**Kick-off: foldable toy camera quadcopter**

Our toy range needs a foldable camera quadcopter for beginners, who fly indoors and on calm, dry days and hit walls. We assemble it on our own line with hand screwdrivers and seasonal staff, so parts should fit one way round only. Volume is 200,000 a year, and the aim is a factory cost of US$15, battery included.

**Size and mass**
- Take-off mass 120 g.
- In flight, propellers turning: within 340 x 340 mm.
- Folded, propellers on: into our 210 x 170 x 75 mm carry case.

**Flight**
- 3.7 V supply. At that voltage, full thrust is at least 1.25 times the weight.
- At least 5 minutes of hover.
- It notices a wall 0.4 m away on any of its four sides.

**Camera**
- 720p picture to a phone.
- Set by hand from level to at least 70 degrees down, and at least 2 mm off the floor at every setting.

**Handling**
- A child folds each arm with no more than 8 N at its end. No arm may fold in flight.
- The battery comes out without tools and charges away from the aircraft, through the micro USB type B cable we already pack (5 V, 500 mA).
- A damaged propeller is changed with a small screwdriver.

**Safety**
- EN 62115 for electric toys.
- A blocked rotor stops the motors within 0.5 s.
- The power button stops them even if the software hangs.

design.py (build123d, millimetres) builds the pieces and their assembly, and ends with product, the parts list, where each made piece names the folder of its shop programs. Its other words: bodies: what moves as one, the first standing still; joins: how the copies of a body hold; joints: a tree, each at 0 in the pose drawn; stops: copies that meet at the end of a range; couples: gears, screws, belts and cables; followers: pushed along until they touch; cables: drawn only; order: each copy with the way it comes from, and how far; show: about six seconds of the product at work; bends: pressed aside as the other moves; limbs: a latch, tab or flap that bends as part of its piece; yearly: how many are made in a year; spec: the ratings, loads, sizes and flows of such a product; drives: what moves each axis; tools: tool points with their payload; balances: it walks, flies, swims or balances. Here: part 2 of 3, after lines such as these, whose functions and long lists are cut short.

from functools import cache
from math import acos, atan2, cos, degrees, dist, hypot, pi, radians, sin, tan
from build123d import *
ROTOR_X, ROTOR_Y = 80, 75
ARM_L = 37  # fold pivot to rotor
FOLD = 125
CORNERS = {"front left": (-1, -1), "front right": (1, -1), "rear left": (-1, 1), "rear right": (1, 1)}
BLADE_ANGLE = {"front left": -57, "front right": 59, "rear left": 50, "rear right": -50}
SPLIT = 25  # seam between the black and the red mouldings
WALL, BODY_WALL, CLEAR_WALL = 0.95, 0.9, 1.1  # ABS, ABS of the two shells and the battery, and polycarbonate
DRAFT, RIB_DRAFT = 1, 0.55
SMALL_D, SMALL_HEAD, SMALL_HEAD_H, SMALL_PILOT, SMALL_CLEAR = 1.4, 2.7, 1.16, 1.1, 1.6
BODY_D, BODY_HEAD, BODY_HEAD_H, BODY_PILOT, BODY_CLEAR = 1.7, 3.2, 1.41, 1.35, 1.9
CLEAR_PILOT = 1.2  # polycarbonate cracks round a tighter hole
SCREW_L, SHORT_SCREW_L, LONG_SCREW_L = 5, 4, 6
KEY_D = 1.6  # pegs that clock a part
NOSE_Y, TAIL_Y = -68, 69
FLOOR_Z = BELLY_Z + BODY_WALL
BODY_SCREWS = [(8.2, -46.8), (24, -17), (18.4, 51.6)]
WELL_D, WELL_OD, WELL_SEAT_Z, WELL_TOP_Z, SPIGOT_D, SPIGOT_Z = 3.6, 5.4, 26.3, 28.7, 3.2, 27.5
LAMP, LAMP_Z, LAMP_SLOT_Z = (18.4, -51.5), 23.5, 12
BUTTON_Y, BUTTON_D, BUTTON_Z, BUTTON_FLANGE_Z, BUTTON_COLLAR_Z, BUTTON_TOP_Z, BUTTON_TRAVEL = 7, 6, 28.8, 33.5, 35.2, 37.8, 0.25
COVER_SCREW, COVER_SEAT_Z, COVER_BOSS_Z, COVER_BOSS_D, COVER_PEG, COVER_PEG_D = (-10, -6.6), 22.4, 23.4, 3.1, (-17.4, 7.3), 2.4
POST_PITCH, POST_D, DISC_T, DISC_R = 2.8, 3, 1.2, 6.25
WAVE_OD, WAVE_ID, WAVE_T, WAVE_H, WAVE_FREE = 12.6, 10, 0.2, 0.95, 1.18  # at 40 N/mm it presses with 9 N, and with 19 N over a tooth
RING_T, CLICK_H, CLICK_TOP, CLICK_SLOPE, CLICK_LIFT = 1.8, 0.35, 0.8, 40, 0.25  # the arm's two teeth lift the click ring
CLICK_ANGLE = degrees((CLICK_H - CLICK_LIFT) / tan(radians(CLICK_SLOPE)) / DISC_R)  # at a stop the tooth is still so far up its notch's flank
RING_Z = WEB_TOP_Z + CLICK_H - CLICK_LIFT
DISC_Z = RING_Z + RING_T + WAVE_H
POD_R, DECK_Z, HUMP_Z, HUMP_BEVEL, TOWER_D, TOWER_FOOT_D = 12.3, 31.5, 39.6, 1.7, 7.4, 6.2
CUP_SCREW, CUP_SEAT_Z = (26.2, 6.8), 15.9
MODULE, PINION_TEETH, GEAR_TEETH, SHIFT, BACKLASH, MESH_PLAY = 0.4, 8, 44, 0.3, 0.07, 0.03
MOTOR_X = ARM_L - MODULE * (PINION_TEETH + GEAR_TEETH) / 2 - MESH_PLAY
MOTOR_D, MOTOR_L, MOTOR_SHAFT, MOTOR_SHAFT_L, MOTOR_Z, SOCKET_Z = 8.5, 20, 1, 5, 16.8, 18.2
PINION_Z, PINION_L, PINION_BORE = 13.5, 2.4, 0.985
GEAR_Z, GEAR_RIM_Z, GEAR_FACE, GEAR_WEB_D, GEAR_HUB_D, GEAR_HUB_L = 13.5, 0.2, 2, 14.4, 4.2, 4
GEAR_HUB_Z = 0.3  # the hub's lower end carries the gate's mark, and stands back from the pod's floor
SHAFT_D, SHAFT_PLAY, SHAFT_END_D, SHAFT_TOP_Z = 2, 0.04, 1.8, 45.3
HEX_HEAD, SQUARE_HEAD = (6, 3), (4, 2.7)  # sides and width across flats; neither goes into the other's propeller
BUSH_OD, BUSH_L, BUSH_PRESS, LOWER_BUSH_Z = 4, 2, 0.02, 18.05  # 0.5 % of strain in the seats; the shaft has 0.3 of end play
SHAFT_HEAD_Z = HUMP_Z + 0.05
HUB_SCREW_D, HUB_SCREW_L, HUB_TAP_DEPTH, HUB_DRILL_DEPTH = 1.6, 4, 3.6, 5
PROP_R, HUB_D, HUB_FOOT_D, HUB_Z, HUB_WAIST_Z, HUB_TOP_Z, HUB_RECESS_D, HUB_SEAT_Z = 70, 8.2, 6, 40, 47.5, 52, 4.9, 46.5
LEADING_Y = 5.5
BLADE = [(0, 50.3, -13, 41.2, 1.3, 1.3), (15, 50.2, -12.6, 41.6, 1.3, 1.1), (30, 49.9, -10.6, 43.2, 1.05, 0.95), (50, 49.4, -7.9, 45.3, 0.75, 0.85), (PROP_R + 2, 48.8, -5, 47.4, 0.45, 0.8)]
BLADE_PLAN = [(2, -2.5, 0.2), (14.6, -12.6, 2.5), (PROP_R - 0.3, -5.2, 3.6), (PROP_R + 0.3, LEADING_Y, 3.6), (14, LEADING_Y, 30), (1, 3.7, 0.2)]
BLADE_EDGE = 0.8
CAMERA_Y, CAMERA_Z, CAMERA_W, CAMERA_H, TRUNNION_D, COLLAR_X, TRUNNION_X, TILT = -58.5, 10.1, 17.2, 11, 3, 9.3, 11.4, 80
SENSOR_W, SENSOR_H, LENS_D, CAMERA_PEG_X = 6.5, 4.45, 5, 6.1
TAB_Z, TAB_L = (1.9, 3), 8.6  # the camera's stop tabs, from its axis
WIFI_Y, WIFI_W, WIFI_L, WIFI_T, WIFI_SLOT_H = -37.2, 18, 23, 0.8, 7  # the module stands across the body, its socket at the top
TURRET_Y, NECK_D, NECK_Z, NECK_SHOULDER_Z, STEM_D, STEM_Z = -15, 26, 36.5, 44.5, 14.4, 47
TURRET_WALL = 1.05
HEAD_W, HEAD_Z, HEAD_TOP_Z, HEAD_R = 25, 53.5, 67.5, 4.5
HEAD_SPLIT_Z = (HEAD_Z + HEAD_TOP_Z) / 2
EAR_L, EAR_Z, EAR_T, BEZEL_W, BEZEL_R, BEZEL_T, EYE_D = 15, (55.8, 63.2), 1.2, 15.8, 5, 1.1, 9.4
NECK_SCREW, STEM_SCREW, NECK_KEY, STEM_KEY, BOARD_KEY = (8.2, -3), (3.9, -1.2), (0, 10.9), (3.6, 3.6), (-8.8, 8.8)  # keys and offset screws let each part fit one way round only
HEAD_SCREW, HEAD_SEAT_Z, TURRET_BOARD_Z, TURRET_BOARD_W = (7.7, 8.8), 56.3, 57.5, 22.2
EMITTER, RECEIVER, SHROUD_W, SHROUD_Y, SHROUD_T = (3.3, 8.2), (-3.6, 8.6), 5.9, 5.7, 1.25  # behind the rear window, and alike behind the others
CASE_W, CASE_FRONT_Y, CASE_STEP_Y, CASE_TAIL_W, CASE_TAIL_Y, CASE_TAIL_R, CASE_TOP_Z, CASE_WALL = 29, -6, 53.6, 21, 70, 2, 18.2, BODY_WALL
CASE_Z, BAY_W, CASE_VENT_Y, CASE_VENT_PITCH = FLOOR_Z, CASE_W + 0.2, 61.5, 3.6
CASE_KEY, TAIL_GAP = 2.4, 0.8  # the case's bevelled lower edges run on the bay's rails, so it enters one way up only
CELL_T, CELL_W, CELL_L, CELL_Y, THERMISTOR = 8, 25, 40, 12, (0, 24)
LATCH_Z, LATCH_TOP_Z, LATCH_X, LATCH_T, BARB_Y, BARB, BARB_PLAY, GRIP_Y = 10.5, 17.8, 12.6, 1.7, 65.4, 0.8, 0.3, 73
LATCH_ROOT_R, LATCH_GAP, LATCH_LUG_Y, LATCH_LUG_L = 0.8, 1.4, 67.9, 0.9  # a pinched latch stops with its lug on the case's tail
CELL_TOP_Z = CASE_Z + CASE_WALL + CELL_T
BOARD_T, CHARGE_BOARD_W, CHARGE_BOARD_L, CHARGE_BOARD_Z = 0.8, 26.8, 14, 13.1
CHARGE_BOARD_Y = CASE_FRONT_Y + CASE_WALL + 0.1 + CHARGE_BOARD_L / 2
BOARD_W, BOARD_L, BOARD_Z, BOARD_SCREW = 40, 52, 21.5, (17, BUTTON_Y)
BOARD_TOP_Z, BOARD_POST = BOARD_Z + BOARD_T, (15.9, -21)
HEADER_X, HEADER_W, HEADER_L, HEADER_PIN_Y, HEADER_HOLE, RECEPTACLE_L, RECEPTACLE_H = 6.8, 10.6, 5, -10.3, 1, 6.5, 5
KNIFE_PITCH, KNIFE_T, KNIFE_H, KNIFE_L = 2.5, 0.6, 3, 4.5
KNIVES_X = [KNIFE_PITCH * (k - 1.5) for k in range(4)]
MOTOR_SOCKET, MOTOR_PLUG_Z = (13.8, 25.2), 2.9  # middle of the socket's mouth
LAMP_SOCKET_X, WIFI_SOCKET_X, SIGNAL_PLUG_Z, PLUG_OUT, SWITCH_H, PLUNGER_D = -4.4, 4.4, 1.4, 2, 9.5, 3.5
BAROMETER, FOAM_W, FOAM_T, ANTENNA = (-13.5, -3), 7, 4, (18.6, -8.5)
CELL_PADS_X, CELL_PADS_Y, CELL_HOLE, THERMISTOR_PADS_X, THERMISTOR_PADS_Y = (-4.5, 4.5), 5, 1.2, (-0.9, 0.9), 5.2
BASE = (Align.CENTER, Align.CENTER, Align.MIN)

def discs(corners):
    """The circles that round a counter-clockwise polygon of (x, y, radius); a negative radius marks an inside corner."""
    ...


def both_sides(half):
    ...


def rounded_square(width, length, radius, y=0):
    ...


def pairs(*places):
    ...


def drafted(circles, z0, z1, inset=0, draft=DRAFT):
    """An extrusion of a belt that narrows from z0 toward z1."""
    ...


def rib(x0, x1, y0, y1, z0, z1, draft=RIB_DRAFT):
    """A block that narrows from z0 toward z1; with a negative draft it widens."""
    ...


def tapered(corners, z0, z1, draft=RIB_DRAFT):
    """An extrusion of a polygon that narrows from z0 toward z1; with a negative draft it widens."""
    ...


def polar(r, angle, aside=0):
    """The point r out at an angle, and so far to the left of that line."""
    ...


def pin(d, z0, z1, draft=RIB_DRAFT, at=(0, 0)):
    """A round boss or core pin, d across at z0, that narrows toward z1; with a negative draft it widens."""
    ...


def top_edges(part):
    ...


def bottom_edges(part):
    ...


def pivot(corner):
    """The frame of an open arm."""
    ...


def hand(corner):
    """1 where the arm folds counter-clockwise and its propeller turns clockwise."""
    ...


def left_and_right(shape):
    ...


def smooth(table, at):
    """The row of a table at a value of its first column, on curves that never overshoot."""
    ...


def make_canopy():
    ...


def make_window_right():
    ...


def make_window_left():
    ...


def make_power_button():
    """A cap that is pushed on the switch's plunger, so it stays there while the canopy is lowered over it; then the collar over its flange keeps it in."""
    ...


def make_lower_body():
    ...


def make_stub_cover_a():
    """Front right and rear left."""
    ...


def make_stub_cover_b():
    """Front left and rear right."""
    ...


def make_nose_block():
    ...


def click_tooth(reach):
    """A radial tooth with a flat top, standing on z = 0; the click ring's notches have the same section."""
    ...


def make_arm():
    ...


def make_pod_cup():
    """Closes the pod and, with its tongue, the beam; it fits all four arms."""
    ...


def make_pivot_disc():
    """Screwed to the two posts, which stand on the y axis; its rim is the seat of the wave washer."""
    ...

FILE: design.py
def make_click_ring():
    """Slides on the posts. The wave washer presses its notches on the arm's teeth, which draws the arm against either stop. Both faces have notches, so it works either way up."""
    with BuildPart() as ring:
        with BuildSketch():
            Circle(DISC_R)
            RectangleRounded(7, 4.7, 0.5, mode=Mode.SUBTRACT)  # the motor's plug passes, so the ring needs no slit
            with PolarLocations(POST_PITCH, 2, 90):
                Circle((POST_D + 0.15) / 2, mode=Mode.SUBTRACT)
        extrude(amount=RING_T)
        faces = (Location(), Pos(0, 0, RING_T) * Rot(180, 0, 0))
        with Locations(*[face * Rot(0, 0, turn + side * (FOLD / 2 + CLICK_ANGLE)) for face in faces for turn in (90, 270) for side in (-1, 1)]):
            add(click_tooth(DISC_R + 0.3), mode=Mode.SUBTRACT)
    return ring.part


def gear_outline(teeth, shift, backlash):
    """Involute teeth of 20 degrees, one of them on +x."""
    pressure, pitch_r = radians(20), MODULE * teeth / 2
    base_r, tip_r, root_r = pitch_r * cos(pressure), pitch_r + MODULE * (1 + shift), pitch_r - MODULE * (1.25 - shift)
    involute = lambda angle: tan(angle) - angle
    half = lambda r: (MODULE * (pi / 2 + 2 * shift * tan(pressure)) - backlash) / (2 * pitch_r) + involute(pressure) - involute(acos(min(base_r / r, 1)))
    at = lambda r, angle: Vector(r * cos(angle), r * sin(angle))
    low, edges = max(base_r, root_r), []
    for k in range(teeth):
        mid, step = 2 * pi * k / teeth, 2 * pi / teeth
        for side in (-1, 1):
            edges.append(Edge.make_three_point_arc(*(at(r, mid + side * half(r)) for r in (low, (low + tip_r) / 2, tip_r))))
            if low > root_r:
                edges.append(Edge.make_line(at(root_r, mid + side * half(low)), at(low, mid + side * half(low))))
        edges.append(Edge.make_three_point_arc(*(at(tip_r, mid + side * half(tip_r)) for side in (-1, 0, 1))))
        edges.append(Edge.make_three_point_arc(at(root_r, mid + half(low)), at(root_r, mid + step / 2), at(root_r, mid + step - half(low))))
    return Face(Wire(edges))


def make_main_gear():
    with BuildPart() as gear:
        with BuildSketch(Plane.XY.offset(GEAR_RIM_Z)):
            add(gear_outline(GEAR_TEETH, -SHIFT, BACKLASH))
        extrude(amount=GEAR_FACE)
        add([pin(GEAR_WEB_D, GEAR_RIM_Z + z, GEAR_RIM_Z + z + 0.5, 0) for z in (0, GEAR_FACE - 0.5)], mode=Mode.SUBTRACT)
        add([pin(GEAR_HUB_D, GEAR_RIM_Z + GEAR_FACE / 2, z) for z in (GEAR_HUB_Z, GEAR_HUB_L)])
        with PolarLocations(4.7, 5):
            Hole(2.1)
        Hole((SHAFT_END_D - 0.06) / 2)
    return gear.part


def make_pinion():
    with BuildPart() as pinion:
        with BuildSketch():
            add(gear_outline(PINION_TEETH, SHIFT, 0))
            Circle(PINION_BORE / 2, mode=Mode.SUBTRACT)
        extrude(amount=PINION_L)
    return pinion.part


def make_rotor_shaft_a(head=HEX_HEAD):
    """Knurled end for the gear, journal, and a hexagon head that drives propeller A."""
    sides, width = head
    with BuildPart() as shaft:
        add(pin(SHAFT_END_D, GEAR_Z, GEAR_Z + GEAR_HUB_L, 0))
        chamfer(bottom_edges(shaft), 0.3)
        add(pin(SHAFT_D - SHAFT_PLAY, GEAR_Z + GEAR_HUB_L, SHAFT_HEAD_Z, 0))
        with BuildSketch(Plane.XY.offset(SHAFT_HEAD_Z)):
            RegularPolygon(width / 2, sides, major_radius=False)
        extrude(amount=SHAFT_TOP_Z - SHAFT_HEAD_Z)
        add(pin(HUB_SCREW_D, SHAFT_TOP_Z, SHAFT_TOP_Z - HUB_TAP_DEPTH, 0), mode=Mode.SUBTRACT)
        add(pin(1.25, SHAFT_TOP_Z, SHAFT_TOP_Z - HUB_DRILL_DEPTH, 0), mode=Mode.SUBTRACT)
    return shaft.part


def make_rotor_shaft_b():
    """Its square head drives propeller B."""
    return make_rotor_shaft_a(SQUARE_HEAD)


def blade_curve(row, face):
    """A blade section's upper (1) or lower (-1) line, or its camber line (0), run on past both edges."""
    r, lead_z, trail_y, trail_z, camber, thickness = row
    at = lambda s: Vector(r, (LEADING_Y + trail_y) / 2 + s * (LEADING_Y - trail_y) / 2, (lead_z + trail_z) / 2 + s * (lead_z - trail_z) / 2 + camber * (1 - s * s) + face * (thickness - (thickness - BLADE_EDGE) * s * s) / 2)
    a, b = at(-1.15), at(1.15)
    return Edge.make_bezier(a, at(0) * 2 - (a + b) / 2, b)


def blade_rows():
    return [(r, *smooth(BLADE, r)) for r in range(0, PROP_R + 3, 9)]


def blade():
    sections = []
    for row in blade_rows():
        upper, lower = blade_curve(row, 1), blade_curve(row, -1)
        sections.append(Wire([upper, Edge.make_line(upper @ 1, lower @ 1), lower, Edge.make_line(lower @ 0, upper @ 0)]))
    return Solid.make_loft(sections) & drafted(discs(BLADE_PLAN), HUB_Z - 2, HUB_TOP_Z + 2, 0, 0)


def make_propeller_a(head=HEX_HEAD):
    """Turns counter-clockwise, seen from above; pitch about 85."""
    sides, width = head
    with BuildPart() as propeller:
        with BuildSketch(Plane.XZ):
            Polygon((0, HUB_Z), (HUB_FOOT_D / 2, HUB_Z), (HUB_FOOT_D / 2 + 0.15, HUB_Z + 3.5), (HUB_D / 2, HUB_WAIST_Z), (HUB_D / 2 - 0.05, HUB_TOP_Z), (0, HUB_TOP_Z), align=None)
        revolve(axis=Axis.Z)
        fillet(top_edges(propeller), 0.4)
        with PolarLocations(0, 2):
            add(blade())
        add([pin(HUB_RECESS_D, HUB_TOP_Z, HUB_SEAT_Z, 3), pin(HUB_SCREW_D + 0.2, HUB_SEAT_Z, SHAFT_TOP_Z, 0)], mode=Mode.SUBTRACT)
        with BuildSketch(Plane.XY.offset(HUB_Z)):  # the socket of the shaft's head
            RegularPolygon(width / 2 + 0.04, sides, major_radius=False)
        extrude(amount=SHAFT_TOP_Z - HUB_Z, mode=Mode.SUBTRACT)
        add(pin(width / cos(pi / sides) + 0.34, HUB_Z, HUB_Z + 0.5, 40), mode=Mode.SUBTRACT)
    return propeller.part


def make_propeller_b():
    """Turns clockwise."""
    with BuildPart() as propeller:
        add(make_propeller_a(SQUARE_HEAD))
        mirror(about=Plane.XZ, mode=Mode.REPLACE)
    return propeller.part


# ---------------------------------------------------------------- turret

def neck_form(wall=0.0):
    r, stem = NECK_D / 2 - wall, STEM_D / 2 - wall
    with BuildPart() as form:
        with BuildSketch(Plane.XZ):
            Polygon((0, NECK_Z), (r, NECK_Z), (r - 0.6, NECK_SHOULDER_Z - wall * 0.85), (stem, STEM_Z - wall * 0.85), (stem - 0.15, HEAD_Z - wall), (0, HEAD_Z - wall), align=None)
        revolve(axis=Axis.Z)
        if not wall:
            fillet(form.edges().filter_by(GeomType.CIRCLE).filter_by_position(Axis.Z, NECK_SHOULDER_Z - 0.1, NECK_SHOULDER_Z + 0.1), 0.6)
    return form.part


def make_turret_neck():
    with BuildPart() as neck:
        add(neck_form())
        add(neck_form(TURRET_WALL), mode=Mode.SUBTRACT)
        # bosses and key toward the canopy, holes toward the head and the lead's slot
        for at in pairs(NECK_SCREW):
            add(pin(3.2, NECK_Z, HEAD_Z, -RIB_DRAFT, at) & neck_form(TURRET_WALL / 2))
            add(pin(SMALL_PILOT, NECK_Z, NECK_Z + 6, 0, at), mode=Mode.SUBTRACT)
        add(rib(-KEY_D / 2 - 0.1, KEY_D / 2 + 0.1, NECK_KEY[1] - KEY_D / 2 - 0.1, NECK_D / 2, NECK_Z, HEAD_Z, -RIB_DRAFT) & neck_form(TURRET_WALL / 2))
        add(pin(KEY_D, NECK_Z, NECK_Z - 1.2, 5, NECK_KEY))
        add(pin(KEY_D, HEAD_Z, HEAD_Z + 1, 5, STEM_KEY))
        with BuildSketch(Plane.XY.offset(HEAD_Z)):
            SlotOverall(7.5, 3.2, rotation=90)
            with Locations(*pairs(STEM_SCREW)):
                Circle(SMALL_CLEAR / 2)
        extrude(amount=-TURRET_WALL, mode=Mode.SUBTRACT)
    return neck.part


def head_half(side, wall=0.0, length=HEAD_W):
    """The upper (1) or lower (-1) half of the turret's head, or what lies a wall inside it."""
    with BuildPart() as half:
        add(rib(-HEAD_W / 2 + wall, HEAD_W / 2 - wall, -length / 2, length / 2, HEAD_SPLIT_Z, HEAD_SPLIT_Z + side * (HEAD_TOP_Z - HEAD_SPLIT_Z - wall), DRAFT))
        fillet((top_edges if side > 0 else bottom_edges)(half).filter_by(Axis.Y), HEAD_R - wall)
    return half.part


def ear(grow=0.0, inner=HEAD_W / 2 - CLEAR_WALL):
    """A side window of the turret."""
    with BuildPart() as pad:
        for z in EAR_Z:
            add(rib(inner, HEAD_W / 2 + EAR_T + grow, -EAR_L / 2 - grow, EAR_L / 2 + grow, HEAD_SPLIT_Z, z + grow, DRAFT))
        fillet([e for e in top_edges(pad) + bottom_edges(pad) if e.bounding_box().size.Y < 1], 2)
    return pad.part


def head_wells():
    return [pin(SMALL_HEAD + 0.3, HEAD_SEAT_Z, HEAD_Z - 1, -RIB_DRAFT, (side * HEAD_SCREW[0], side * HEAD_SCREW[1])) for side in (-1, 1)]


def tub_room():
    return head_half(-1, CLEAR_WALL, HEAD_W - 2 * CLEAR_WALL - 0.2)


def make_turret_tub():
    """The head's lower half with its four windows, of resin that passes infrared light."""
    with BuildPart() as ends:
        add(head_half(1, TURRET_WALL + 0.08))
        add(rib(-HEAD_W, HEAD_W, -HEAD_W / 2 + CLEAR_WALL + 0.1, HEAD_W / 2 - CLEAR_WALL - 0.1, HEAD_SPLIT_Z, HEAD_TOP_Z, -RIB_DRAFT), mode=Mode.SUBTRACT)
    with BuildPart() as tub:
        add([head_half(-1), ends.part, *left_and_right(ear())])
        add(tub_room(), mode=Mode.SUBTRACT)
        # posts under the board, one with its key; bosses toward the neck, the hole of the neck's key and the lead's slot
        for side in (-1, 1):
            (x, y), post = (side * HEAD_SCREW[0], side * HEAD_SCREW[1]), (side * BOARD_KEY[0], side * BOARD_KEY[1])
            add((pin(5.2, TURRET_BOARD_Z, HEAD_Z, 0, (x, y)) + rib(x - 2.6, x + 2.6, *sorted((y, y + side * 3.2)), TURRET_BOARD_Z, HEAD_Z, 0)) & head_half(-1, CLEAR_WALL / 2, HEAD_W - CLEAR_WALL))
            add(pin(2.4, TURRET_BOARD_Z, HEAD_Z, 0, post) & head_half(-1, CLEAR_WALL / 2))
            add(pin(SMALL_CLEAR, HEAD_SEAT_Z, TURRET_BOARD_Z, 0, (x, y)), mode=Mode.SUBTRACT)
        add(pin(KEY_D, TURRET_BOARD_Z, TURRET_BOARD_Z + 1.2, 5, BOARD_KEY))
        for at in pairs(STEM_SCREW):
            add(pin(3.4, HEAD_Z + 1, TURRET_BOARD_Z - 0.5, 0, at))
            add(pin(CLEAR_PILOT, HEAD_Z, TURRET_BOARD_Z, 0, at), mode=Mode.SUBTRACT)
        add(head_wells(), mode=Mode.SUBTRACT)
        with BuildSketch(Plane.XY.offset(HEAD_Z)):
            SlotOverall(7.5, 3.2, rotation=90)
            with Locations(STEM_KEY):
                Circle(KEY_D / 2 + 0.1)
        extrude(amount=CLEAR_WALL, mode=Mode.SUBTRACT)
    return tub.part


def hood_rooms():
    return [head_half(1, TURRET_WALL, HEAD_W + 2), *left_and_right(ear(0.08, HEAD_W / 2 - 3))]


def shrouds():
    """Four opaque cells from roof to board and out to the windows, each round one emitter, so that no light reaches the receivers from inside."""
    x0, x1, top, foot = EMITTER[0] - SHROUD_W / 2, EMITTER[0] + SHROUD_W / 2, HEAD_TOP_Z - TURRET_WALL / 2, TURRET_BOARD_Z + BOARD_T
    window = HEAD_W / 2 - CLEAR_WALL - 0.15
    with BuildPart() as cells:
        with PolarLocations(0, 4):
            add(rib(x0, x1, SHROUD_Y, HEAD_W / 2, top, foot) - rib(x0 + SHROUD_T, x1 - SHROUD_T, SHROUD_Y + SHROUD_T, HEAD_W, top, foot, -RIB_DRAFT))
        add(head_half(1, TURRET_WALL / 2, 2 * window) + rib(-window, window, -window, window, foot - 1, HEAD_SPLIT_Z + 1, 0), mode=Mode.INTERSECT)
        add(left_and_right(ear(0.08, window)), mode=Mode.SUBTRACT)
    return cells.part


def make_turret_hood():
    bezel = rounded_square(BEZEL_W, BEZEL_W, BEZEL_R)
    with BuildPart() as hood:
        add(head_half(1))
        add(drafted(bezel, HEAD_TOP_Z - 0.3, HEAD_TOP_Z + 0.4))
        add(drafted(bezel, HEAD_TOP_Z + 1, HEAD_TOP_Z, BEZEL_T), mode=Mode.SUBTRACT)
        add(hood_rooms(), mode=Mode.SUBTRACT)
        add(pin(EYE_D, HEAD_TOP_Z - 2, HEAD_TOP_Z + 1, 0), mode=Mode.SUBTRACT)
        add(shrouds())
        for side in (-1, 1):  # bosses that clamp the board
            at = (side * HEAD_SCREW[0], side * HEAD_SCREW[1])
            add(pin(3.1, TURRET_BOARD_Z + BOARD_T, HEAD_TOP_Z - TURRET_WALL + 0.1, -RIB_DRAFT, at))
            add(rib(*sorted((at[0], at[0] - side * 2)), at[1] - 0.9, at[1] + 0.9, HEAD_TOP_Z - TURRET_WALL + 0.1, TURRET_BOARD_Z + BOARD_T))  # joins it to the next cell
            add(pin(SMALL_PILOT, TURRET_BOARD_Z + BOARD_T, HEAD_TOP_Z - TURRET_WALL - 0.1, 0, at), mode=Mode.SUBTRACT)
    return hood.part


def make_turret_eye():
    """The lens-like disc on the turret; z = 0 is the underside of the hood."""
    with BuildPart() as eye:
        with BuildSketch(Plane.XZ):
            with BuildLine():
                Polyline((0, 0.2), (EYE_D / 2 - 1.2, 0), (EYE_D / 2 - 1.1, -1.05), (EYE_D / 2 + 0.7, -1.05), (EYE_D / 2 + 0.7, 0), (EYE_D / 2 - 0.05, 0), (EYE_D / 2 - 0.05, TURRET_WALL - 0.3), (EYE_D / 2 - 0.4, TURRET_WALL + 0.2), (2.6, TURRET_WALL + 0.4), (2.3, TURRET_WALL + 0.2))
                TangentArc((0, TURRET_WALL + 0.6), (2.3, TURRET_WALL + 0.2), tangent=(1, 0))
                Line((0, TURRET_WALL + 0.6), (0, 0.2))
            make_face()
        revolve(axis=Axis.Z)
    return eye.part


# ---------------------------------------------------------------- camera (z is its line of sight)

def camera_room():
    with BuildPart() as room:
        add(rib(-CAMERA_W / 2 + 1.05, CAMERA_W / 2 - 1.05, -CAMERA_H / 2 + 1.05, CAMERA_H / 2 - 1.05, 0, CAMERA_H / 2 - 1.05, DRAFT))
        fillet(top_edges(room).filter_by(Axis.X), 1.95)
    return room.part


def sensor_pocket():
    """The square seat of the camera module, 0.1 clear all round."""
    half = SENSOR_W / 2 + 0.1
    return rib(-half, half, -half, half, SENSOR_H, 0, -DRAFT)


def camera_shell():
    """One half of the housing, with half of each trunnion."""
    with BuildPart() as shell:
        add(rib(-CAMERA_W / 2, CAMERA_W / 2, -CAMERA_H / 2, CAMERA_H / 2, 0, CAMERA_H / 2, DRAFT))
        fillet(top_edges(shell).filter_by(Axis.X), 3)
        with Locations(Rot(0, 90, 0)):
            Cylinder(TRUNNION_D / 2 + 1, 2 * COLLAR_X)
            Cylinder(TRUNNION_D / 2, 2 * TRUNNION_X)
        split(bisect_by=Plane.XY)
        add(camera_room(), mode=Mode.SUBTRACT)
        add(left_and_right(rib(CAMERA_PEG_X - 1.6, CAMERA_W / 2 - 0.6, -1.7, 1.7, CAMERA_H / 2 - 0.6, 0)))
    return shell.part


def make_camera_front():
    with BuildPart() as front:
        add(camera_shell())
        add(left_and_right(rib(SENSOR_W / 2, CAMERA_PEG_X, -0.6, 0.6, CAMERA_H / 2 - 0.6, 0)))  # they centre the module
        add(pin(LENS_D + 2.2, CAMERA_H / 2 - 0.6, CAMERA_H / 2 + 0.5, 10))
        add([pin(LENS_D, 0, CAMERA_H, 0), sensor_pocket()], mode=Mode.SUBTRACT)
        add([pin(1.5, 0, 3, 0, at) for at in pairs((CAMERA_PEG_X, 0))], mode=Mode.SUBTRACT)
    return front.part


def make_camera_back():
    with BuildPart() as back:
        add(camera_shell())
        for at in pairs((CAMERA_PEG_X, 0)):
            add([pin(1.4, 0, -2, 0, at), pin(1.4, -2, -2.3, 30, at)])
        add(rib(-2.5, 2.5, -0.6, 0.6, CAMERA_H / 2 - 0.6, 0))  # bears on the module's back
        add(rib(-3, 3, -3.1, -1.9, 1.5, CAMERA_H, 0), mode=Mode.SUBTRACT)  # the flat lead leaves here
        add(left_and_right(rib(3.3, 6.8, -TAB_Z[1], -TAB_Z[0], CAMERA_H / 2 - 0.6, TAB_L)))
    return back.part


# ---------------------------------------------------------------- battery and boards

def case_outline():
    return both_sides([(CASE_W / 2, CASE_FRONT_Y, 1.5), (CASE_W / 2, CASE_STEP_Y, 1.3), (CASE_TAIL_W / 2, CASE_STEP_Y, -0.6), (CASE_TAIL_W / 2, CASE_TAIL_Y, CASE_TAIL_R)])


def case_form(wall=0.0):
    """The battery case's skin, or what lies a wall inside it."""
    with BuildPart() as form:
        add(drafted(case_outline(), CASE_TOP_Z, CASE_Z + wall, wall, RIB_DRAFT))
        for side in (-1, 1):
            split(bisect_by=Plane((side * (CASE_W / 2 - CASE_KEY), 0, CASE_Z), z_dir=(-side, 0, 1)).offset(wall))
    return form.part


def case_rooms():
    """The room of cell and board, and the notches for the micro USB type B socket and the receptacle."""
    front = (CASE_FRONT_Y - 1, CASE_FRONT_Y + 2)
    return [case_form(CASE_WALL), rib(-4.3, 4.3, *front, CHARGE_BOARD_Z - BOARD_T - 3.3, CASE_TOP_Z, -DRAFT),
            rib(HEADER_X - HEADER_W / 2 - 0.1, HEADER_X + HEADER_W / 2 + 0.1, *front, CHARGE_BOARD_Z - 0.1, CASE_TOP_Z, -DRAFT)]


def case_vents(z, y, count):
    """Slots that let out the heat of charger and cell."""
    return [rib(x - 1.2, x + 1.2, y - 5.5, y + 5.5, z, z + CASE_WALL, 0) for x in (CASE_VENT_PITCH * (k - (count - 1) / 2) for k in range(count))]


def latch():
    """A spring arm with its barb, its grip and its stop lug; it lets go at 3.5 N."""
    root, face, tip, grip = CASE_STEP_Y - 1.2, LATCH_X + LATCH_T, BAY_W / 2 + BARB, CASE_W / 2 + 0.6
    plan = [(LATCH_X, root), (face, root), (face, BARB_Y - 3.6), (tip, BARB_Y - 0.6), (tip, BARB_Y), (face, BARB_Y), (face, TAIL_Y + 0.5), (grip, TAIL_Y + 1.4), (grip, GRIP_Y), (LATCH_X, GRIP_Y)]
    lug, flank = CASE_TAIL_W / 2 + LATCH_GAP, LATCH_X - CASE_TAIL_W / 2 - LATCH_GAP
    plan += [(LATCH_X, LATCH_LUG_Y + flank), (lug, LATCH_LUG_Y), (lug, LATCH_LUG_Y - LATCH_LUG_L), (LATCH_X, LATCH_LUG_Y - LATCH_LUG_L - flank)]
    return tapered(plan, LATCH_TOP_Z, LATCH_Z)


def make_battery_case():
    back = CHARGE_BOARD_Y + CHARGE_BOARD_L / 2 + 0.1
    with BuildPart() as seat:  # ledges under the board, and the stop behind it that takes the connector's push
        for y in (CHARGE_BOARD_Y - 4.5, CHARGE_BOARD_Y + 4.5):
            add(rib(CHARGE_BOARD_W / 2 - 0.6, CASE_W / 2, y - 0.6, y + 0.6, CASE_Z, CHARGE_BOARD_Z - BOARD_T))
        add(rib(CHARGE_BOARD_W / 2 - 2, CASE_W / 2, back, back + 1.2, CASE_Z, CHARGE_BOARD_Z + 1))
        add(case_form(CASE_WALL / 2), mode=Mode.INTERSECT)
    with BuildPart() as case:
        add(case_form())
        add(left_and_right(latch()))
        fillet([case.edges().sort_by_distance((*at, (LATCH_Z + LATCH_TOP_Z) / 2))[0] for at in pairs((LATCH_X, CASE_STEP_Y))], LATCH_ROOT_R)
        add(case_rooms(), mode=Mode.SUBTRACT)
        add(left_and_right(seat.part))
        add(case_vents(CASE_Z, CHARGE_BOARD_Y, 6) + case_vents(CASE_Z, CASE_VENT_Y, 5), mode=Mode.SUBTRACT)  # the charging lamp shows through the front ones
    return case.part


def make_battery_lid():
    inner, top = CASE_W / 2 - CASE_WALL, CASE_TOP_Z + CASE_WALL
    with BuildPart() as plate:  # closes the tail; its bevel passes under the canopy's edge
        add(rib(-CASE_W / 2, CASE_W / 2, TAIL_Y - 1.15, TAIL_Y, CASE_TOP_Z, SPLIT - TAIL_GAP))
        chamfer(top_edges(plate).sort_by(Axis.Y)[0], 0.6)
    with BuildPart() as lid:
        add(drafted(case_outline(), CASE_TOP_Z, top))
        split(bisect_by=Plane((0, CASE_FRONT_Y, top - 0.4), z_dir=(0, 0.5, -1)))  # lead-in at the nose
        add(plate.part)
        y = CHARGE_BOARD_Y + 3.5
        add(left_and_right(rib(inner - 2.4, inner - 0.1, y, y + 1, CASE_TOP_Z, CHARGE_BOARD_Z)))  # they locate the lid and keep the board down
        add(rib(-inner + 0.1, -inner + 2.4, CHARGE_BOARD_Y - 5, CHARGE_BOARD_Y - 4, CASE_TOP_Z, CHARGE_BOARD_Z))
        add(left_and_right(rib(inner - 1, inner - 0.02, y + 3, CASE_STEP_Y - 3, CASE_TOP_Z, CASE_TOP_Z - 0.7)))  # tongues of the weld
        add(rib(-CASE_TAIL_W / 2 + CASE_TAIL_R, CASE_TAIL_W / 2 - CASE_TAIL_R, CASE_TAIL_Y - CASE_WALL - 1.1, CASE_TAIL_Y - CASE_WALL - 0.1, CASE_TOP_Z, CASE_TOP_Z - 0.7))
        add(case_vents(CASE_TOP_Z, CASE_VENT_Y, 5), mode=Mode.SUBTRACT)
    return lid.part


def make_flight_board():
    with BuildPart() as board:
        with BuildSketch():
            RectangleRounded(BOARD_W, BOARD_L, 2)
            with Locations(*pairs(BOARD_SCREW)):
                Circle(BODY_CLEAR / 2, mode=Mode.SUBTRACT)
            with Locations(*[(HEADER_X + x, HEADER_PIN_Y) for x in KNIVES_X]):
                Circle(HEADER_HOLE / 2, mode=Mode.SUBTRACT)
        extrude(amount=BOARD_T)
    return board.part


def make_charge_board():
    with BuildPart() as board:
        with BuildSketch():
            RectangleRounded(CHARGE_BOARD_W, CHARGE_BOARD_L, 1)
            with Locations(*[(x, CELL_PADS_Y) for x in CELL_PADS_X]):
                Circle(CELL_HOLE / 2, mode=Mode.SUBTRACT)
        extrude(amount=BOARD_T)
    return board.part


def make_turret_board():
    with BuildPart() as board:
        with BuildSketch():
            RectangleRounded(TURRET_BOARD_W, TURRET_BOARD_W, 1)
            with Locations(HEAD_SCREW, (-HEAD_SCREW[0], -HEAD_SCREW[1])):
                Circle(SMALL_CLEAR / 2, mode=Mode.SUBTRACT)
            with Locations(BOARD_KEY):
                Circle(KEY_D / 2 + 0.1, mode=Mode.SUBTRACT)
        extrude(amount=BOARD_T)
    return board.part


def make_sensor_foam():
    """Its adhesive lies in two stripes of 1.5 along opposite edges, so the barometer's vent breathes through bare foam."""
    # the barometer sinks into its underside, which is drawn flat
    with BuildPart() as foam:
        with BuildSketch():
            RectangleRounded(FOAM_W, FOAM_W, 1)
        extrude(amount=FOAM_T)
    return foam.part


# ---------------------------------------------------------------- bought parts

def screw(d, head, head_h, length, point):
    """Pan head with a cross recess; the shank points to -z."""
    with BuildPart() as part:
        with BuildSketch(Plane.XZ):
            Polygon((0, -length), (d / 2 - point / 2, -length), (d / 2, -length + point), (d / 2, 0), (head / 2, 0), (head / 2, 0.58 * head_h), (0.35 * head, head_h), (0, head_h), align=None)
        revolve(axis=Axis.Z)
        with Locations((0, 0, head_h)):
            Box(0.55 * head, 0.35, 1.2 * head_h, mode=Mode.SUBTRACT)
            Box(0.35, 0.55 * head, 1.2 * head_h, mode=Mode.SUBTRACT)
    return part.part


def make_small_screw():
    return screw(SMALL_D, SMALL_HEAD, SMALL_HEAD_H, SCREW_L, 0.8 * SMALL_D)


def make_short_screw():
    return screw(SMALL_D, SMALL_HEAD, SMALL_HEAD_H, SHORT_SCREW_L, 0.8 * SMALL_D)


def make_long_screw():
    return screw(SMALL_D, SMALL_HEAD, SMALL_HEAD_H, LONG_SCREW_L, 0.8 * SMALL_D)


def make_body_screw():
    return screw(BODY_D, BODY_HEAD, BODY_HEAD_H, SCREW_L, 0.8 * BODY_D)


def make_hub_screw():
    return screw(HUB_SCREW_D, 3.2, 1.3, HUB_SCREW_L, 0.2)


def make_motor_can():
    """z = 0 is the front face; the shaft points to +z."""
    with BuildPart() as can:
        add(pin(MOTOR_D, 0, -MOTOR_L, 0))
        fillet(top_edges(can), 0.4)
        add(pin(3, 0, 0.5, 0))
        add([pin(MOTOR_D - 1, -MOTOR_L, 0.4 - MOTOR_L, 0), pin(MOTOR_SHAFT + 0.06, 0.5, 2 - MOTOR_L, 0)], mode=Mode.SUBTRACT)
    return can.part


def make_motor_shaft():
    with BuildPart() as shaft:
        add(pin(MOTOR_SHAFT, 3 - MOTOR_L, MOTOR_SHAFT_L, 0))
        chamfer(top_edges(shaft), 0.1)
    return shaft.part


def make_bush():
    with BuildPart() as bush:
        Cylinder(BUSH_OD / 2, BUSH_L, align=BASE)
        Hole(SHAFT_D / 2)
        chamfer(bush.edges().filter_by(GeomType.CIRCLE), 0.15)
    return bush.part


def make_thrust_washer():
    with BuildPart() as washer:
        Cylinder(2.5, 0.3, align=BASE)
        Hole(1.1)
    return washer.part


def make_wave_washer():
    """Three waves, drawn at the free height, so it reaches into the click ring by its preload."""
    wave = (WAVE_FREE - WAVE_T) / 2
    edge = lambda d: Edge.make_spline([(*polar(d / 2, angle), wave + wave * cos(radians(3 * angle))) for angle in range(0, 360, 10)], periodic=True)
    with BuildPart() as washer:
        extrude(Face.make_surface_from_curves(edge(WAVE_ID), edge(WAVE_OD)), amount=WAVE_T, dir=(0, 0, 1))
    return washer.part


def make_friction_ring():
    with BuildPart() as ring:
        Torus(TRUNNION_D / 2 + 0.5, 0.5)
    return ring.part


def make_lamp():
    with BuildPart() as lamp:
        add(pin(3, 0, 5.2, 0))
        fillet(top_edges(lamp), 1.45)
        add([pin(3.8, 0, 1, 0), *left_and_right(rib(1, 1.5, -0.25, 0.25, 0, -4, 0))])
    return lamp.part


def make_cell():
    with BuildPart() as cell:
        Box(CELL_W, CELL_L, CELL_T, align=(Align.CENTER, Align.MIN, Align.MIN))
        fillet(cell.edges().filter_by(Axis.Y), 0.3 * CELL_T)
    return cell.part


def make_camera_module():
    with BuildPart() as module:
        Box(SENSOR_W, SENSOR_W, SENSOR_H, align=BASE)
        add(pin(LENS_D - 0.1, 0, CAMERA_H / 2 + 0.2, 0))
        add(pin(2.4, CAMERA_H / 2 + 0.2, CAMERA_H / 2 - 0.2, 40), mode=Mode.SUBTRACT)
    return module.part

def make_wifi_module():
    """Drawn standing on its long edge, with its parts toward -y."""
    with BuildPart() as module:
        Box(WIFI_L, WIFI_T, WIFI_W, align=BASE)
        add([rib(-7, 7, -WIFI_T / 2 - 2, 0, 1, 13, 0), rib(-4.5, 4.5, -WIFI_T / 2 - 1.2, 0, WIFI_W - 3.3, WIFI_W - 0.3, 0)])  # shield and flat-lead socket
    return module.part


def make_thermistor():
    with BuildPart() as film:
        Box(3.6, 10, 0.5, align=BASE)
    return film.part


def make_battery_header():
    """z = 0 is the flight board's underside and y = 0 the front of the battery; the blades point to +y."""
    z = CHARGE_BOARD_Z + RECEPTACLE_H / 2 - BOARD_Z
    with BuildPart() as header:
        add(rib(-HEADER_W / 2, HEADER_W / 2, -HEADER_L - 0.1, -0.1, 0, z - KNIFE_H / 2 - 0.8, 0))
        for x in KNIVES_X:
            add(rib(x - KNIFE_T / 2, x + KNIFE_T / 2, -1, KNIFE_L, z - KNIFE_H / 2, z + KNIFE_H / 2, 0))
            add(pin(HEADER_HOLE - 0.2, -1, BOARD_T + 0.8, 0, (x, HEADER_PIN_Y - CASE_FRONT_Y)))
        chamfer(header.edges().filter_by(Axis.Z).group_by(Axis.Y)[-1], 0.2)
    return header.part


def make_battery_receptacle():
    """Its mouth lies at y = 0; a forked spring in each slot grips its blade, and is not drawn"""
    with BuildPart() as receptacle:
        add(rib(-HEADER_W / 2, HEADER_W / 2, 0, RECEPTACLE_L, 0, RECEPTACLE_H, 0))
        for x in KNIVES_X:
            half = KNIFE_T / 2 + 0.15
            with BuildSketch(Plane.XY.offset(0.5)):
                Polygon((x - half - 0.5, 0), (x + half + 0.5, 0), (x + half, 0.8), (x + half, KNIFE_L + 0.7), (x - half, KNIFE_L + 0.7), (x - half, 0.8), align=None)
            extrude(amount=RECEPTACLE_H - 1, mode=Mode.SUBTRACT)
    return receptacle.part


def socket(width, depth, height, plug_w, plug_in, plug_h, plug_z):
    """A side-entry board socket; its mouth lies at y = 0 and faces -y, and a notch keys the plug."""
    with BuildPart() as part:
        add(rib(-width / 2, width / 2, 0, depth, 0, height, 0))
        add([rib(-plug_w / 2, plug_w / 2, 0, plug_in, plug_z - plug_h / 2, plug_z + plug_h / 2, 0), rib(-0.6, 0.6, 0, plug_in, plug_z, height, 0)], mode=Mode.SUBTRACT)
    return part.part


def plug(width, inside, height, z):
    with BuildPart() as part:
        add([rib(-width / 2, width / 2, -PLUG_OUT, inside, z - height / 2, z + height / 2, 0), rib(-0.5, 0.5, -PLUG_OUT, inside, z, z + height / 2 + 0.4, 0)])
        add(rib(-width / 2 - 0.5, width / 2 + 0.5, -PLUG_OUT, 0.8 - PLUG_OUT, z - height / 2, z + height / 2, 0))
    return part.part


def make_motor_socket():
    return socket(7.9, 6, 5.5, 5.8, 4.8, 4.2, MOTOR_PLUG_Z)


def make_motor_plug():
    return plug(5.84, 4.8, 4.2, MOTOR_PLUG_Z)


def make_signal_socket():
    return socket(6, 4.25, 2.9, 5, 3, 2, SIGNAL_PLUG_Z)


def make_signal_plug():
    return plug(5.04, 3, 2, SIGNAL_PLUG_Z)


def make_lamp_socket():
    return socket(7, 4.25, 2.9, 6, 3, 2, SIGNAL_PLUG_Z)


def make_lamp_plug():
    return plug(6.04, 3, 2, SIGNAL_PLUG_Z)


def make_switch_body():
    with BuildPart() as body:
        Box(6, 6, 3.5, align=BASE)
        with GridLocations(7.4, 4.5, 2, 2):
            Box(1.6, 0.7, 0.3, align=BASE)
        add(pin(PLUNGER_D + 0.2, 2.7 - BUTTON_TRAVEL, 3.5, 0), mode=Mode.SUBTRACT)
    return body.part


def make_switch_plunger():
    with BuildPart() as plunger:
        add(pin(PLUNGER_D, 2.7, SWITCH_H, 0))
        chamfer(top_edges(plunger), 0.15)
    return plunger.part


# ---------------------------------------------------------------- places

DOWN = Rot(180, 0, 0)
TURRET = Pos(0, TURRET_Y)
CAMERA = Pos(0, CAMERA_Y, CAMERA_Z) * Rot(90, 0, 0)
ARMS = [pivot(c) for c in CORNERS]
AXLES = [arm * Pos(ARM_L, 0) for arm in ARMS]
MOTORS = [arm * Pos(MOTOR_X, 0, MOTOR_Z) * DOWN for arm in ARMS]
DISCS = [pivot(c) * Pos(0, 0, DISC_Z) * Rot(0, 0, hand(c) * FOLD / 2) for c in CORNERS]
ROTORS = [Location((sx * ROTOR_X, sy * ROTOR_Y, 0), BLADE_ANGLE[c]) for c, (sx, sy) in CORNERS.items()]
MOTOR_SOCKETS = [Location((sx * MOTOR_SOCKET[0], sy * MOTOR_SOCKET[1], BOARD_TOP_Z), 90 + 90 * sy) for sx, sy in CORNERS.values()]
LAMP_SOCKET, WIFI_SOCKET = [Pos(x, -MOTOR_SOCKET[1], BOARD_TOP_Z) for x in (LAMP_SOCKET_X + 0.5, WIFI_SOCKET_X)]  # the lamps' fifth pin stays free
TURRET_SOCKET = Pos(0, TURRET_Y - SIGNAL_PLUG_Z, BOARD_TOP_Z + 4.25) * Rot(-90, 0, 0)
CHARGE_BOARD = Pos(0, CHARGE_BOARD_Y, CHARGE_BOARD_Z) * Rot(0, 180, 0)  # its parts hang below it, and the receptacle stands on its back
HEAD_SCREWS = [(side * HEAD_SCREW[0], side * HEAD_SCREW[1]) for side in (-1, 1)]

if __name__ == "__main__":
    arm, cup, disc, wave_washer = make_arm(), make_pod_cup(), make_pivot_disc(), make_wave_washer()
    cover_a, cover_b, propeller_a, propeller_b = make_stub_cover_a(), make_stub_cover_b(), make_propeller_a(), make_propeller_b()
    gear, pinion, shaft_a, shaft_b, click_ring = make_main_gear(), make_pinion(), make_rotor_shaft_a(), make_rotor_shaft_b(), make_click_ring()
    can, motor_shaft, bush, washer, ring, lamp = make_motor_can(), make_motor_shaft(), make_bush(), make_thrust_washer(), make_friction_ring(), make_lamp()
    small_screw, short_screw, long_screw, body_screw, hub_screw = make_small_screw(), make_short_screw(), make_long_screw(), make_body_screw(), make_hub_screw()
    motor_socket, motor_plug, signal_socket, signal_plug = make_motor_socket(), make_motor_plug(), make_signal_socket(), make_signal_plug()
    assembly = Compound(children=[
        Location() * make_lower_body(),  # Lower body-1
        Location() * make_canopy(),  # Canopy-1
        Location() * make_window_left(),  # Window left-1
        Location() * make_window_right(),  # Window right-1
        Location() * make_nose_block(),  # Nose block-1
        Pos(0, BUTTON_Y) * make_power_button(),  # Power button-1
        *[ARMS[k] * cover_a for k in (1, 2)],  # Stub cover A
        *[ARMS[k] * cover_b for k in (0, 3)],  # Stub cover B
        *[place * disc for place in DISCS],  # Pivot disc
        *[place * Pos(0, 0, RING_Z - DISC_Z) * click_ring for place in DISCS],  # Click ring
        *[place * Pos(0, side * POST_PITCH, DISC_T) * long_screw for place in DISCS for side in (-1, 1)],  # Disc screw
        *[place * Pos(0, 0, -WAVE_FREE) * Rot(0, 0, 30) * wave_washer for place in DISCS],  # Wave washer
        *[pivot(c) * Pos(COVER_SCREW[0], hand(c) * COVER_SCREW[1], COVER_SEAT_Z) * DOWN * short_screw for c in CORNERS],  # Cover screw
        *[place * arm for place in ARMS],  # Arm
        *[place * cup for place in ARMS],  # Pod cup
        *[place * Pos(CUP_SCREW[0], side * CUP_SCREW[1], CUP_SEAT_Z) * DOWN * short_screw for place in ARMS for side in (-1, 1)],  # Cup screw
        *[place * can for place in MOTORS],  # Motor can
        *[place * motor_shaft for place in MOTORS],  # Motor shaft
        *[place * Pos(MOTOR_X, 0, PINION_Z) * pinion for place in ARMS],  # Pinion
        *[place * Pos(0, 0, z) * bush for place in AXLES for z in (LOWER_BUSH_Z, HUMP_Z - BUSH_L)],  # Bush
        *[place * Pos(0, 0, GEAR_Z) * Rot(0, 0, 180 / GEAR_TEETH) * gear for place in AXLES],  # Main gear
        *[place * Pos(0, 0, GEAR_Z + GEAR_HUB_L) * washer for place in AXLES],  # Thrust washer
        *[ROTORS[k] * shaft_a for k in (0, 3)],  # Rotor shaft A
        *[ROTORS[k] * shaft_b for k in (1, 2)],  # Rotor shaft B
        *[ROTORS[k] * propeller_a for k in (0, 3)],  # Propeller A
        *[ROTORS[k] * propeller_b for k in (1, 2)],  # Propeller B
        *[place * Pos(0, 0, HUB_SEAT_Z) * hub_screw for place in ROTORS],  # Hub screw
        TURRET * make_turret_neck(),  # Turret neck-1
        TURRET * make_turret_tub(),  # Turret tub-1
        TURRET * make_turret_hood(),  # Turret hood-1
        TURRET * Pos(0, 0, HEAD_TOP_Z - TURRET_WALL) * make_turret_eye(),  # Turret eye-1
        TURRET * Pos(0, 0, TURRET_BOARD_Z) * make_turret_board(),  # Turret board-1
        *[TURRET * Pos(*at, HEAD_SEAT_Z) * DOWN * small_screw for at in HEAD_SCREWS],  # Head screw
        *[TURRET * Pos(*at, HEAD_Z - TURRET_WALL) * DOWN * short_screw for at in pairs(STEM_SCREW)],  # Stem screw
        *[TURRET * Pos(*at, NECK_Z - BODY_WALL) * DOWN * short_screw for at in pairs(NECK_SCREW)],  # Neck screw
        CAMERA * make_camera_front(),  # Camera front-1
        CAMERA * Rot(180, 0, 0) * make_camera_back(),  # Camera back-1
        CAMERA * make_camera_module(),  # Camera module-1
        *[Pos(side * (COLLAR_X + 0.42), CAMERA_Y, CAMERA_Z) * Rot(0, 90, 0) * ring for side in (-1, 1)],  # Friction ring
        Pos(0, WIFI_Y, FLOOR_Z) * make_wifi_module(),  # Wi-Fi module-1
        *[Pos(*at, LAMP_Z) * lamp for at in pairs(LAMP)],  # Lamp
        Pos(0, 0, BOARD_Z) * make_flight_board(),  # Flight board-1
        Pos(HEADER_X, CASE_FRONT_Y, BOARD_Z) * make_battery_header(),  # Battery header-1
        Pos(*BAROMETER, BOARD_TOP_Z) * make_sensor_foam(),  # Sensor foam-1
        Pos(0, BUTTON_Y, BOARD_TOP_Z) * make_switch_body(),  # Switch body-1
        Pos(0, BUTTON_Y, BOARD_TOP_Z) * make_switch_plunger(),  # Switch plunger-1
        *[place * motor_socket for place in MOTOR_SOCKETS],  # Motor socket
        *[place * motor_plug for place in MOTOR_SOCKETS],  # Motor plug
        LAMP_SOCKET * make_lamp_socket(),  # Lamp socket-1
        LAMP_SOCKET * make_lamp_plug(),  # Lamp plug-1
        WIFI_SOCKET * signal_socket,  # Signal socket-1
        TURRET_SOCKET * signal_socket,  # Turret socket-1
        *[place * signal_plug for place in (WIFI_SOCKET, TURRET_SOCKET)],  # Signal plug
        *[Pos(*at, BOARD_TOP_Z) * body_screw for at in pairs(BOARD_SCREW)],  # Board screw
        *[Pos(*at, WELL_SEAT_Z) * DOWN * body_screw for at in pairs(*BODY_SCREWS)],  # Body screw
        Location() * make_battery_case(),  # Battery case-1
        Location() * make_battery_lid(),  # Battery lid-1
        Pos(0, CELL_Y, CASE_Z + CASE_WALL) * make_cell(),  # Cell-1
        CHARGE_BOARD * make_charge_board(),  # Charge board-1
        Pos(HEADER_X, CASE_FRONT_Y, CHARGE_BOARD_Z) * make_battery_receptacle(),  # Battery receptacle-1
        Pos(*THERMISTOR, CELL_TOP_Z) * make_thermistor(),  # Thermistor-1
    ])

BLACK, RED, GREY, SMOKE = "#1c1c1e plastic", "#c81e28 paint", "#303133 plastic", "#26211f plastic"
MADE = {
    "Lower body": ("ABS", BLACK), "Canopy": ("ABS", RED), "Stub cover A": ("ABS", RED), "Stub cover B": ("ABS", RED),
    "Window left": ("PC", SMOKE), "Window right": ("PC", SMOKE), "Nose block": ("ABS", BLACK), "Power button": ("ABS", BLACK),
    "Arm": ("ABS", BLACK), "Pod cup": ("ABS", BLACK), "Pivot disc": ("acetal (POM)", "white plastic"), "Click ring": ("acetal (POM)", "white plastic"),
    "Pinion": ("brass C360", "brass"), "Main gear": ("acetal (POM)", "white plastic"), "Rotor shaft A": ("cold-heading steel C10C", "nickel"), "Rotor shaft B": ("cold-heading steel C10C", "nickel"),
    "Propeller A": ("PP", GREY), "Propeller B": ("PP", GREY),
    "Turret neck": ("ABS", BLACK), "Turret tub": ("PC", "#1a0d0d plastic"), "Turret hood": ("ABS", BLACK), "Turret eye": ("PC", SMOKE),
    "Camera front": ("ABS", BLACK), "Camera back": ("ABS", BLACK), "Battery case": ("ABS", BLACK), "Battery lid": ("ABS", BLACK),
    "Sensor foam": ("foam", "dark grey foam"),
    "Flight board": ("FR4", "green"), "Turret board": ("FR4", "green"), "Charge board": ("FR4", "green"),
}
MOTOR = "coreless motor 8.5 x 20, shaft 1, 3.7 V, 46000 rpm, CW with red and blue leads or CCW with white and black"
SWITCH = "tactile switch 6 x 6 x 9.5, surface mount, 1.6 N"
pieces = {name: {"folder": name.lower().replace(" ", "_"), "material": material, "finish": finish} for name, (material, finish) in MADE.items()}
for name in ("Rotor shaft A", "Rotor shaft B"):
    pieces[name]["threads"] = [{"male": False, "d": HUB_SCREW_D, "pitch": 0.35, "from": [0, 0, SHAFT_TOP_Z], "to": [0, 0, SHAFT_TOP_Z - HUB_TAP_DEPTH]}]
pieces |= {name: {"bought": f"TAPPING {SMALL_D}x{SHORT_SCREW_L}"} for name in ("Cover screw", "Cup screw", "Stem screw", "Neck screw")}
pieces |= {name: {"bought": f"TAPPING {BODY_D}x{SCREW_L}"} for name in ("Board screw", "Body screw")}
pieces |= {
    "Head screw": {"bought": f"TAPPING {SMALL_D}x{SCREW_L}"},
    "Disc screw": {"bought": f"TAPPING {SMALL_D}x{LONG_SCREW_L}"},
    "Wave washer": {"bought": "wave spring washer for bearing 624, 12.6 x 10 x 0.2, 40 N/mm", "material": "spring steel", "finish": "bright steel", "grams": 0.072, "flexible": True},
    "Hub screw": {"bought": f"ISO7045 M{HUB_SCREW_D}x{HUB_SCREW_L} with locking patch", "finish": "blackened steel"},
    "Thrust washer": {"bought": "ISO7089 M2"},
    "Friction ring": {"bought": "ORING 3x1"},
    "Lamp": {"bought": "LED 3", "finish": "clear"},
    "Motor can": {"bought": MOTOR, "material": "steel, nickel plated", "finish": "nickel", "grams": 5.47},
    "Motor shaft": {"bought": MOTOR, "material": "stainless steel", "finish": "steel", "grams": 0.18},
    "Bush": {"bought": "sintered bronze bush 2 x 4 x 2", "material": "sintered bronze SINT-A50, oil-soaked", "finish": "bronze", "grams": 0.125},
    "Cell": {"bought": "lithium polymer pouch cell 802540, 3.7 V, 650 mAh, 25 C, leads", "material": "cell in aluminium foil", "finish": "aluminium", "grams": 16},
    "Thermistor": {"bought": "film thermistor NTC 10k, 3.6 x 10 x 0.5, leads", "material": "polyimide", "finish": "#b5651d plastic", "grams": 0.03},
    "Battery header": {"bought": "blade battery header, 4 pins, 2.5 pitch, right angle, 7 A a pin", "material": "pa6, gold-plated brass blades", "finish": "black plastic", "grams": 0.75},
    "Battery receptacle": {"bought": "blade battery receptacle, 4 pins, 2.5 pitch, surface mount, 7 A a pin", "material": "pa6, gold-plated bronze forks", "finish": "black plastic", "grams": 0.45},
    "Camera module": {"bought": "camera module 720p, 6.5 x 6.5, fixed focus, flat lead of 45", "material": "plastic, glass", "finish": "black plastic", "grams": 0.3},
    "Wi-Fi module": {"bought": "Wi-Fi video module 2.4 GHz, 3.7 V 1 W, wire antenna", "material": "FR4", "finish": "#1d5c8a plastic", "grams": 1.6},
    "Switch body": {"bought": SWITCH, "material": "pa6", "finish": "black plastic", "grams": 0.25},
    "Switch plunger": {"bought": SWITCH, "material": "pom", "finish": "grey plastic", "grams": 0.09},
    "Motor socket": {"bought": "JST PH socket S2B-PH-SM4-TB, 2 pins, 2 A", "material": "pa6", "finish": "white plastic", "grams": 0.25},
    "Motor plug": {"bought": "JST PH plug PHR-2, 2 pins, 2 A", "material": "pa6", "finish": "white plastic", "grams": 0.12},
    "Signal socket": {"bought": "JST SH socket SM04B-SRSS-TB, 4 pins, 1 A", "material": "pa6", "finish": "white plastic", "grams": 0.09},
    "Turret socket": {"bought": "JST SH socket BM04B-SRSS-TB, 4 pins, 1 A", "material": "pa6", "finish": "white plastic", "grams": 0.09},
    "Signal plug": {"bought": "JST SH plug SHR-04V-S-B, 4 pins, 1 A", "material": "pa6", "finish": "white plastic", "grams": 0.05},
    "Lamp socket": {"bought": "JST SH socket SM05B-SRSS-TB, 5 pins, 1 A", "material": "pa6", "finish": "white plastic", "grams": 0.11},
    "Lamp plug": {"bought": "JST SH plug SHR-05V-S-B, 5 pins, 1 A", "material": "pa6", "finish": "white plastic", "grams": 0.06},
}

UP, BELOW = [0, 0, 1], [0, 0, -1]
RATIO = GEAR_TEETH / PINION_TEETH
MOTOR_TORQUE, MOTOR_PEAK, MOTOR_RPM = 0.001, 0.0014, 36000  # N m and rpm of an 8.5 x 20 motor on one cell, at 1.5 and 2 A
# A rotor lifts 57 g at 5300 rpm and 7.2 N mm, and hovers at 4100 rpm, 4.3 N mm and 1.35 A. With 0.54 ohm in the motor, 0.09 in its branch and 0.055 in the
# battery, full throttle gives 5210 rpm and 2 A on a cell at 4 V (1.6 times the weight), 4910 rpm at 3.7 V (1.4 times) and 4700 rpm at 3.5 V (1.3 times)
MESH_EFFICIENCY = 0.9
SHAFTS = ["Rotor shaft A-1", "Rotor shaft B-1", "Rotor shaft B-2", "Rotor shaft A-2"]
COVERS = ["Stub cover B-1", "Stub cover A-1", "Stub cover A-2", "Stub cover B-2"]
PROPELLERS = ["Propeller A-1", "Propeller B-1", "Propeller B-2", "Propeller A-2"]
# Plus and minus lead by the rotor's hand; plus goes to pin 1 of its socket. Seen on the shaft's end a red and blue motor turns clockwise, a white and black one
# counter-clockwise; hung shaft down, it turns its rotor the same way seen from above
LEAD_COLOURS = {1: ("red", "blue"), -1: ("white", "black")}
PIN_PITCH, LOOP_X, LOOP_L = (-1.5, -0.5, 0.5, 1.5), 8, 40
LANE_Z, BEAM_LANE_Z, BEND = 26.4, 18.6, 2.6  # where the motor leads lie in stub and beam, and their radius


def copies(name, *numbers):
    return [f"{name}-{n}" for n in numbers]


def point(place, x=0, y=0, z=0):
    return [round(v, 3) for v in (place * Pos(x, y, z)).position]


def way(body, place, *stations):
    """Points of a cable, each (x, y, z, heading) in the frame of place."""
    return [[body, point(place, x, y, z), point(Location((0, 0, 0), place.orientation), *Vector(heading).normalized())] for x, y, z, heading in stations]


def put(names, direction=UP, travel=30):
    return {"put": [names] if isinstance(names, str) else names, "from": direction, "travel": travel}


def blades_to(corner, angle):
    """The rotor's turn that sets its blades at an angle from the open arm, counted toward the fold."""
    return round((hand(corner) * (BLADE_ANGLE[corner] - pivot(corner).orientation.Z) - angle) % 180, 1)


bodies, joints, joins, stops, couples, drives, limbs, followers, cables, arm_steps = {"frame": ["Lower body-1"]}, [], [], [], [], [], [], [], [], []
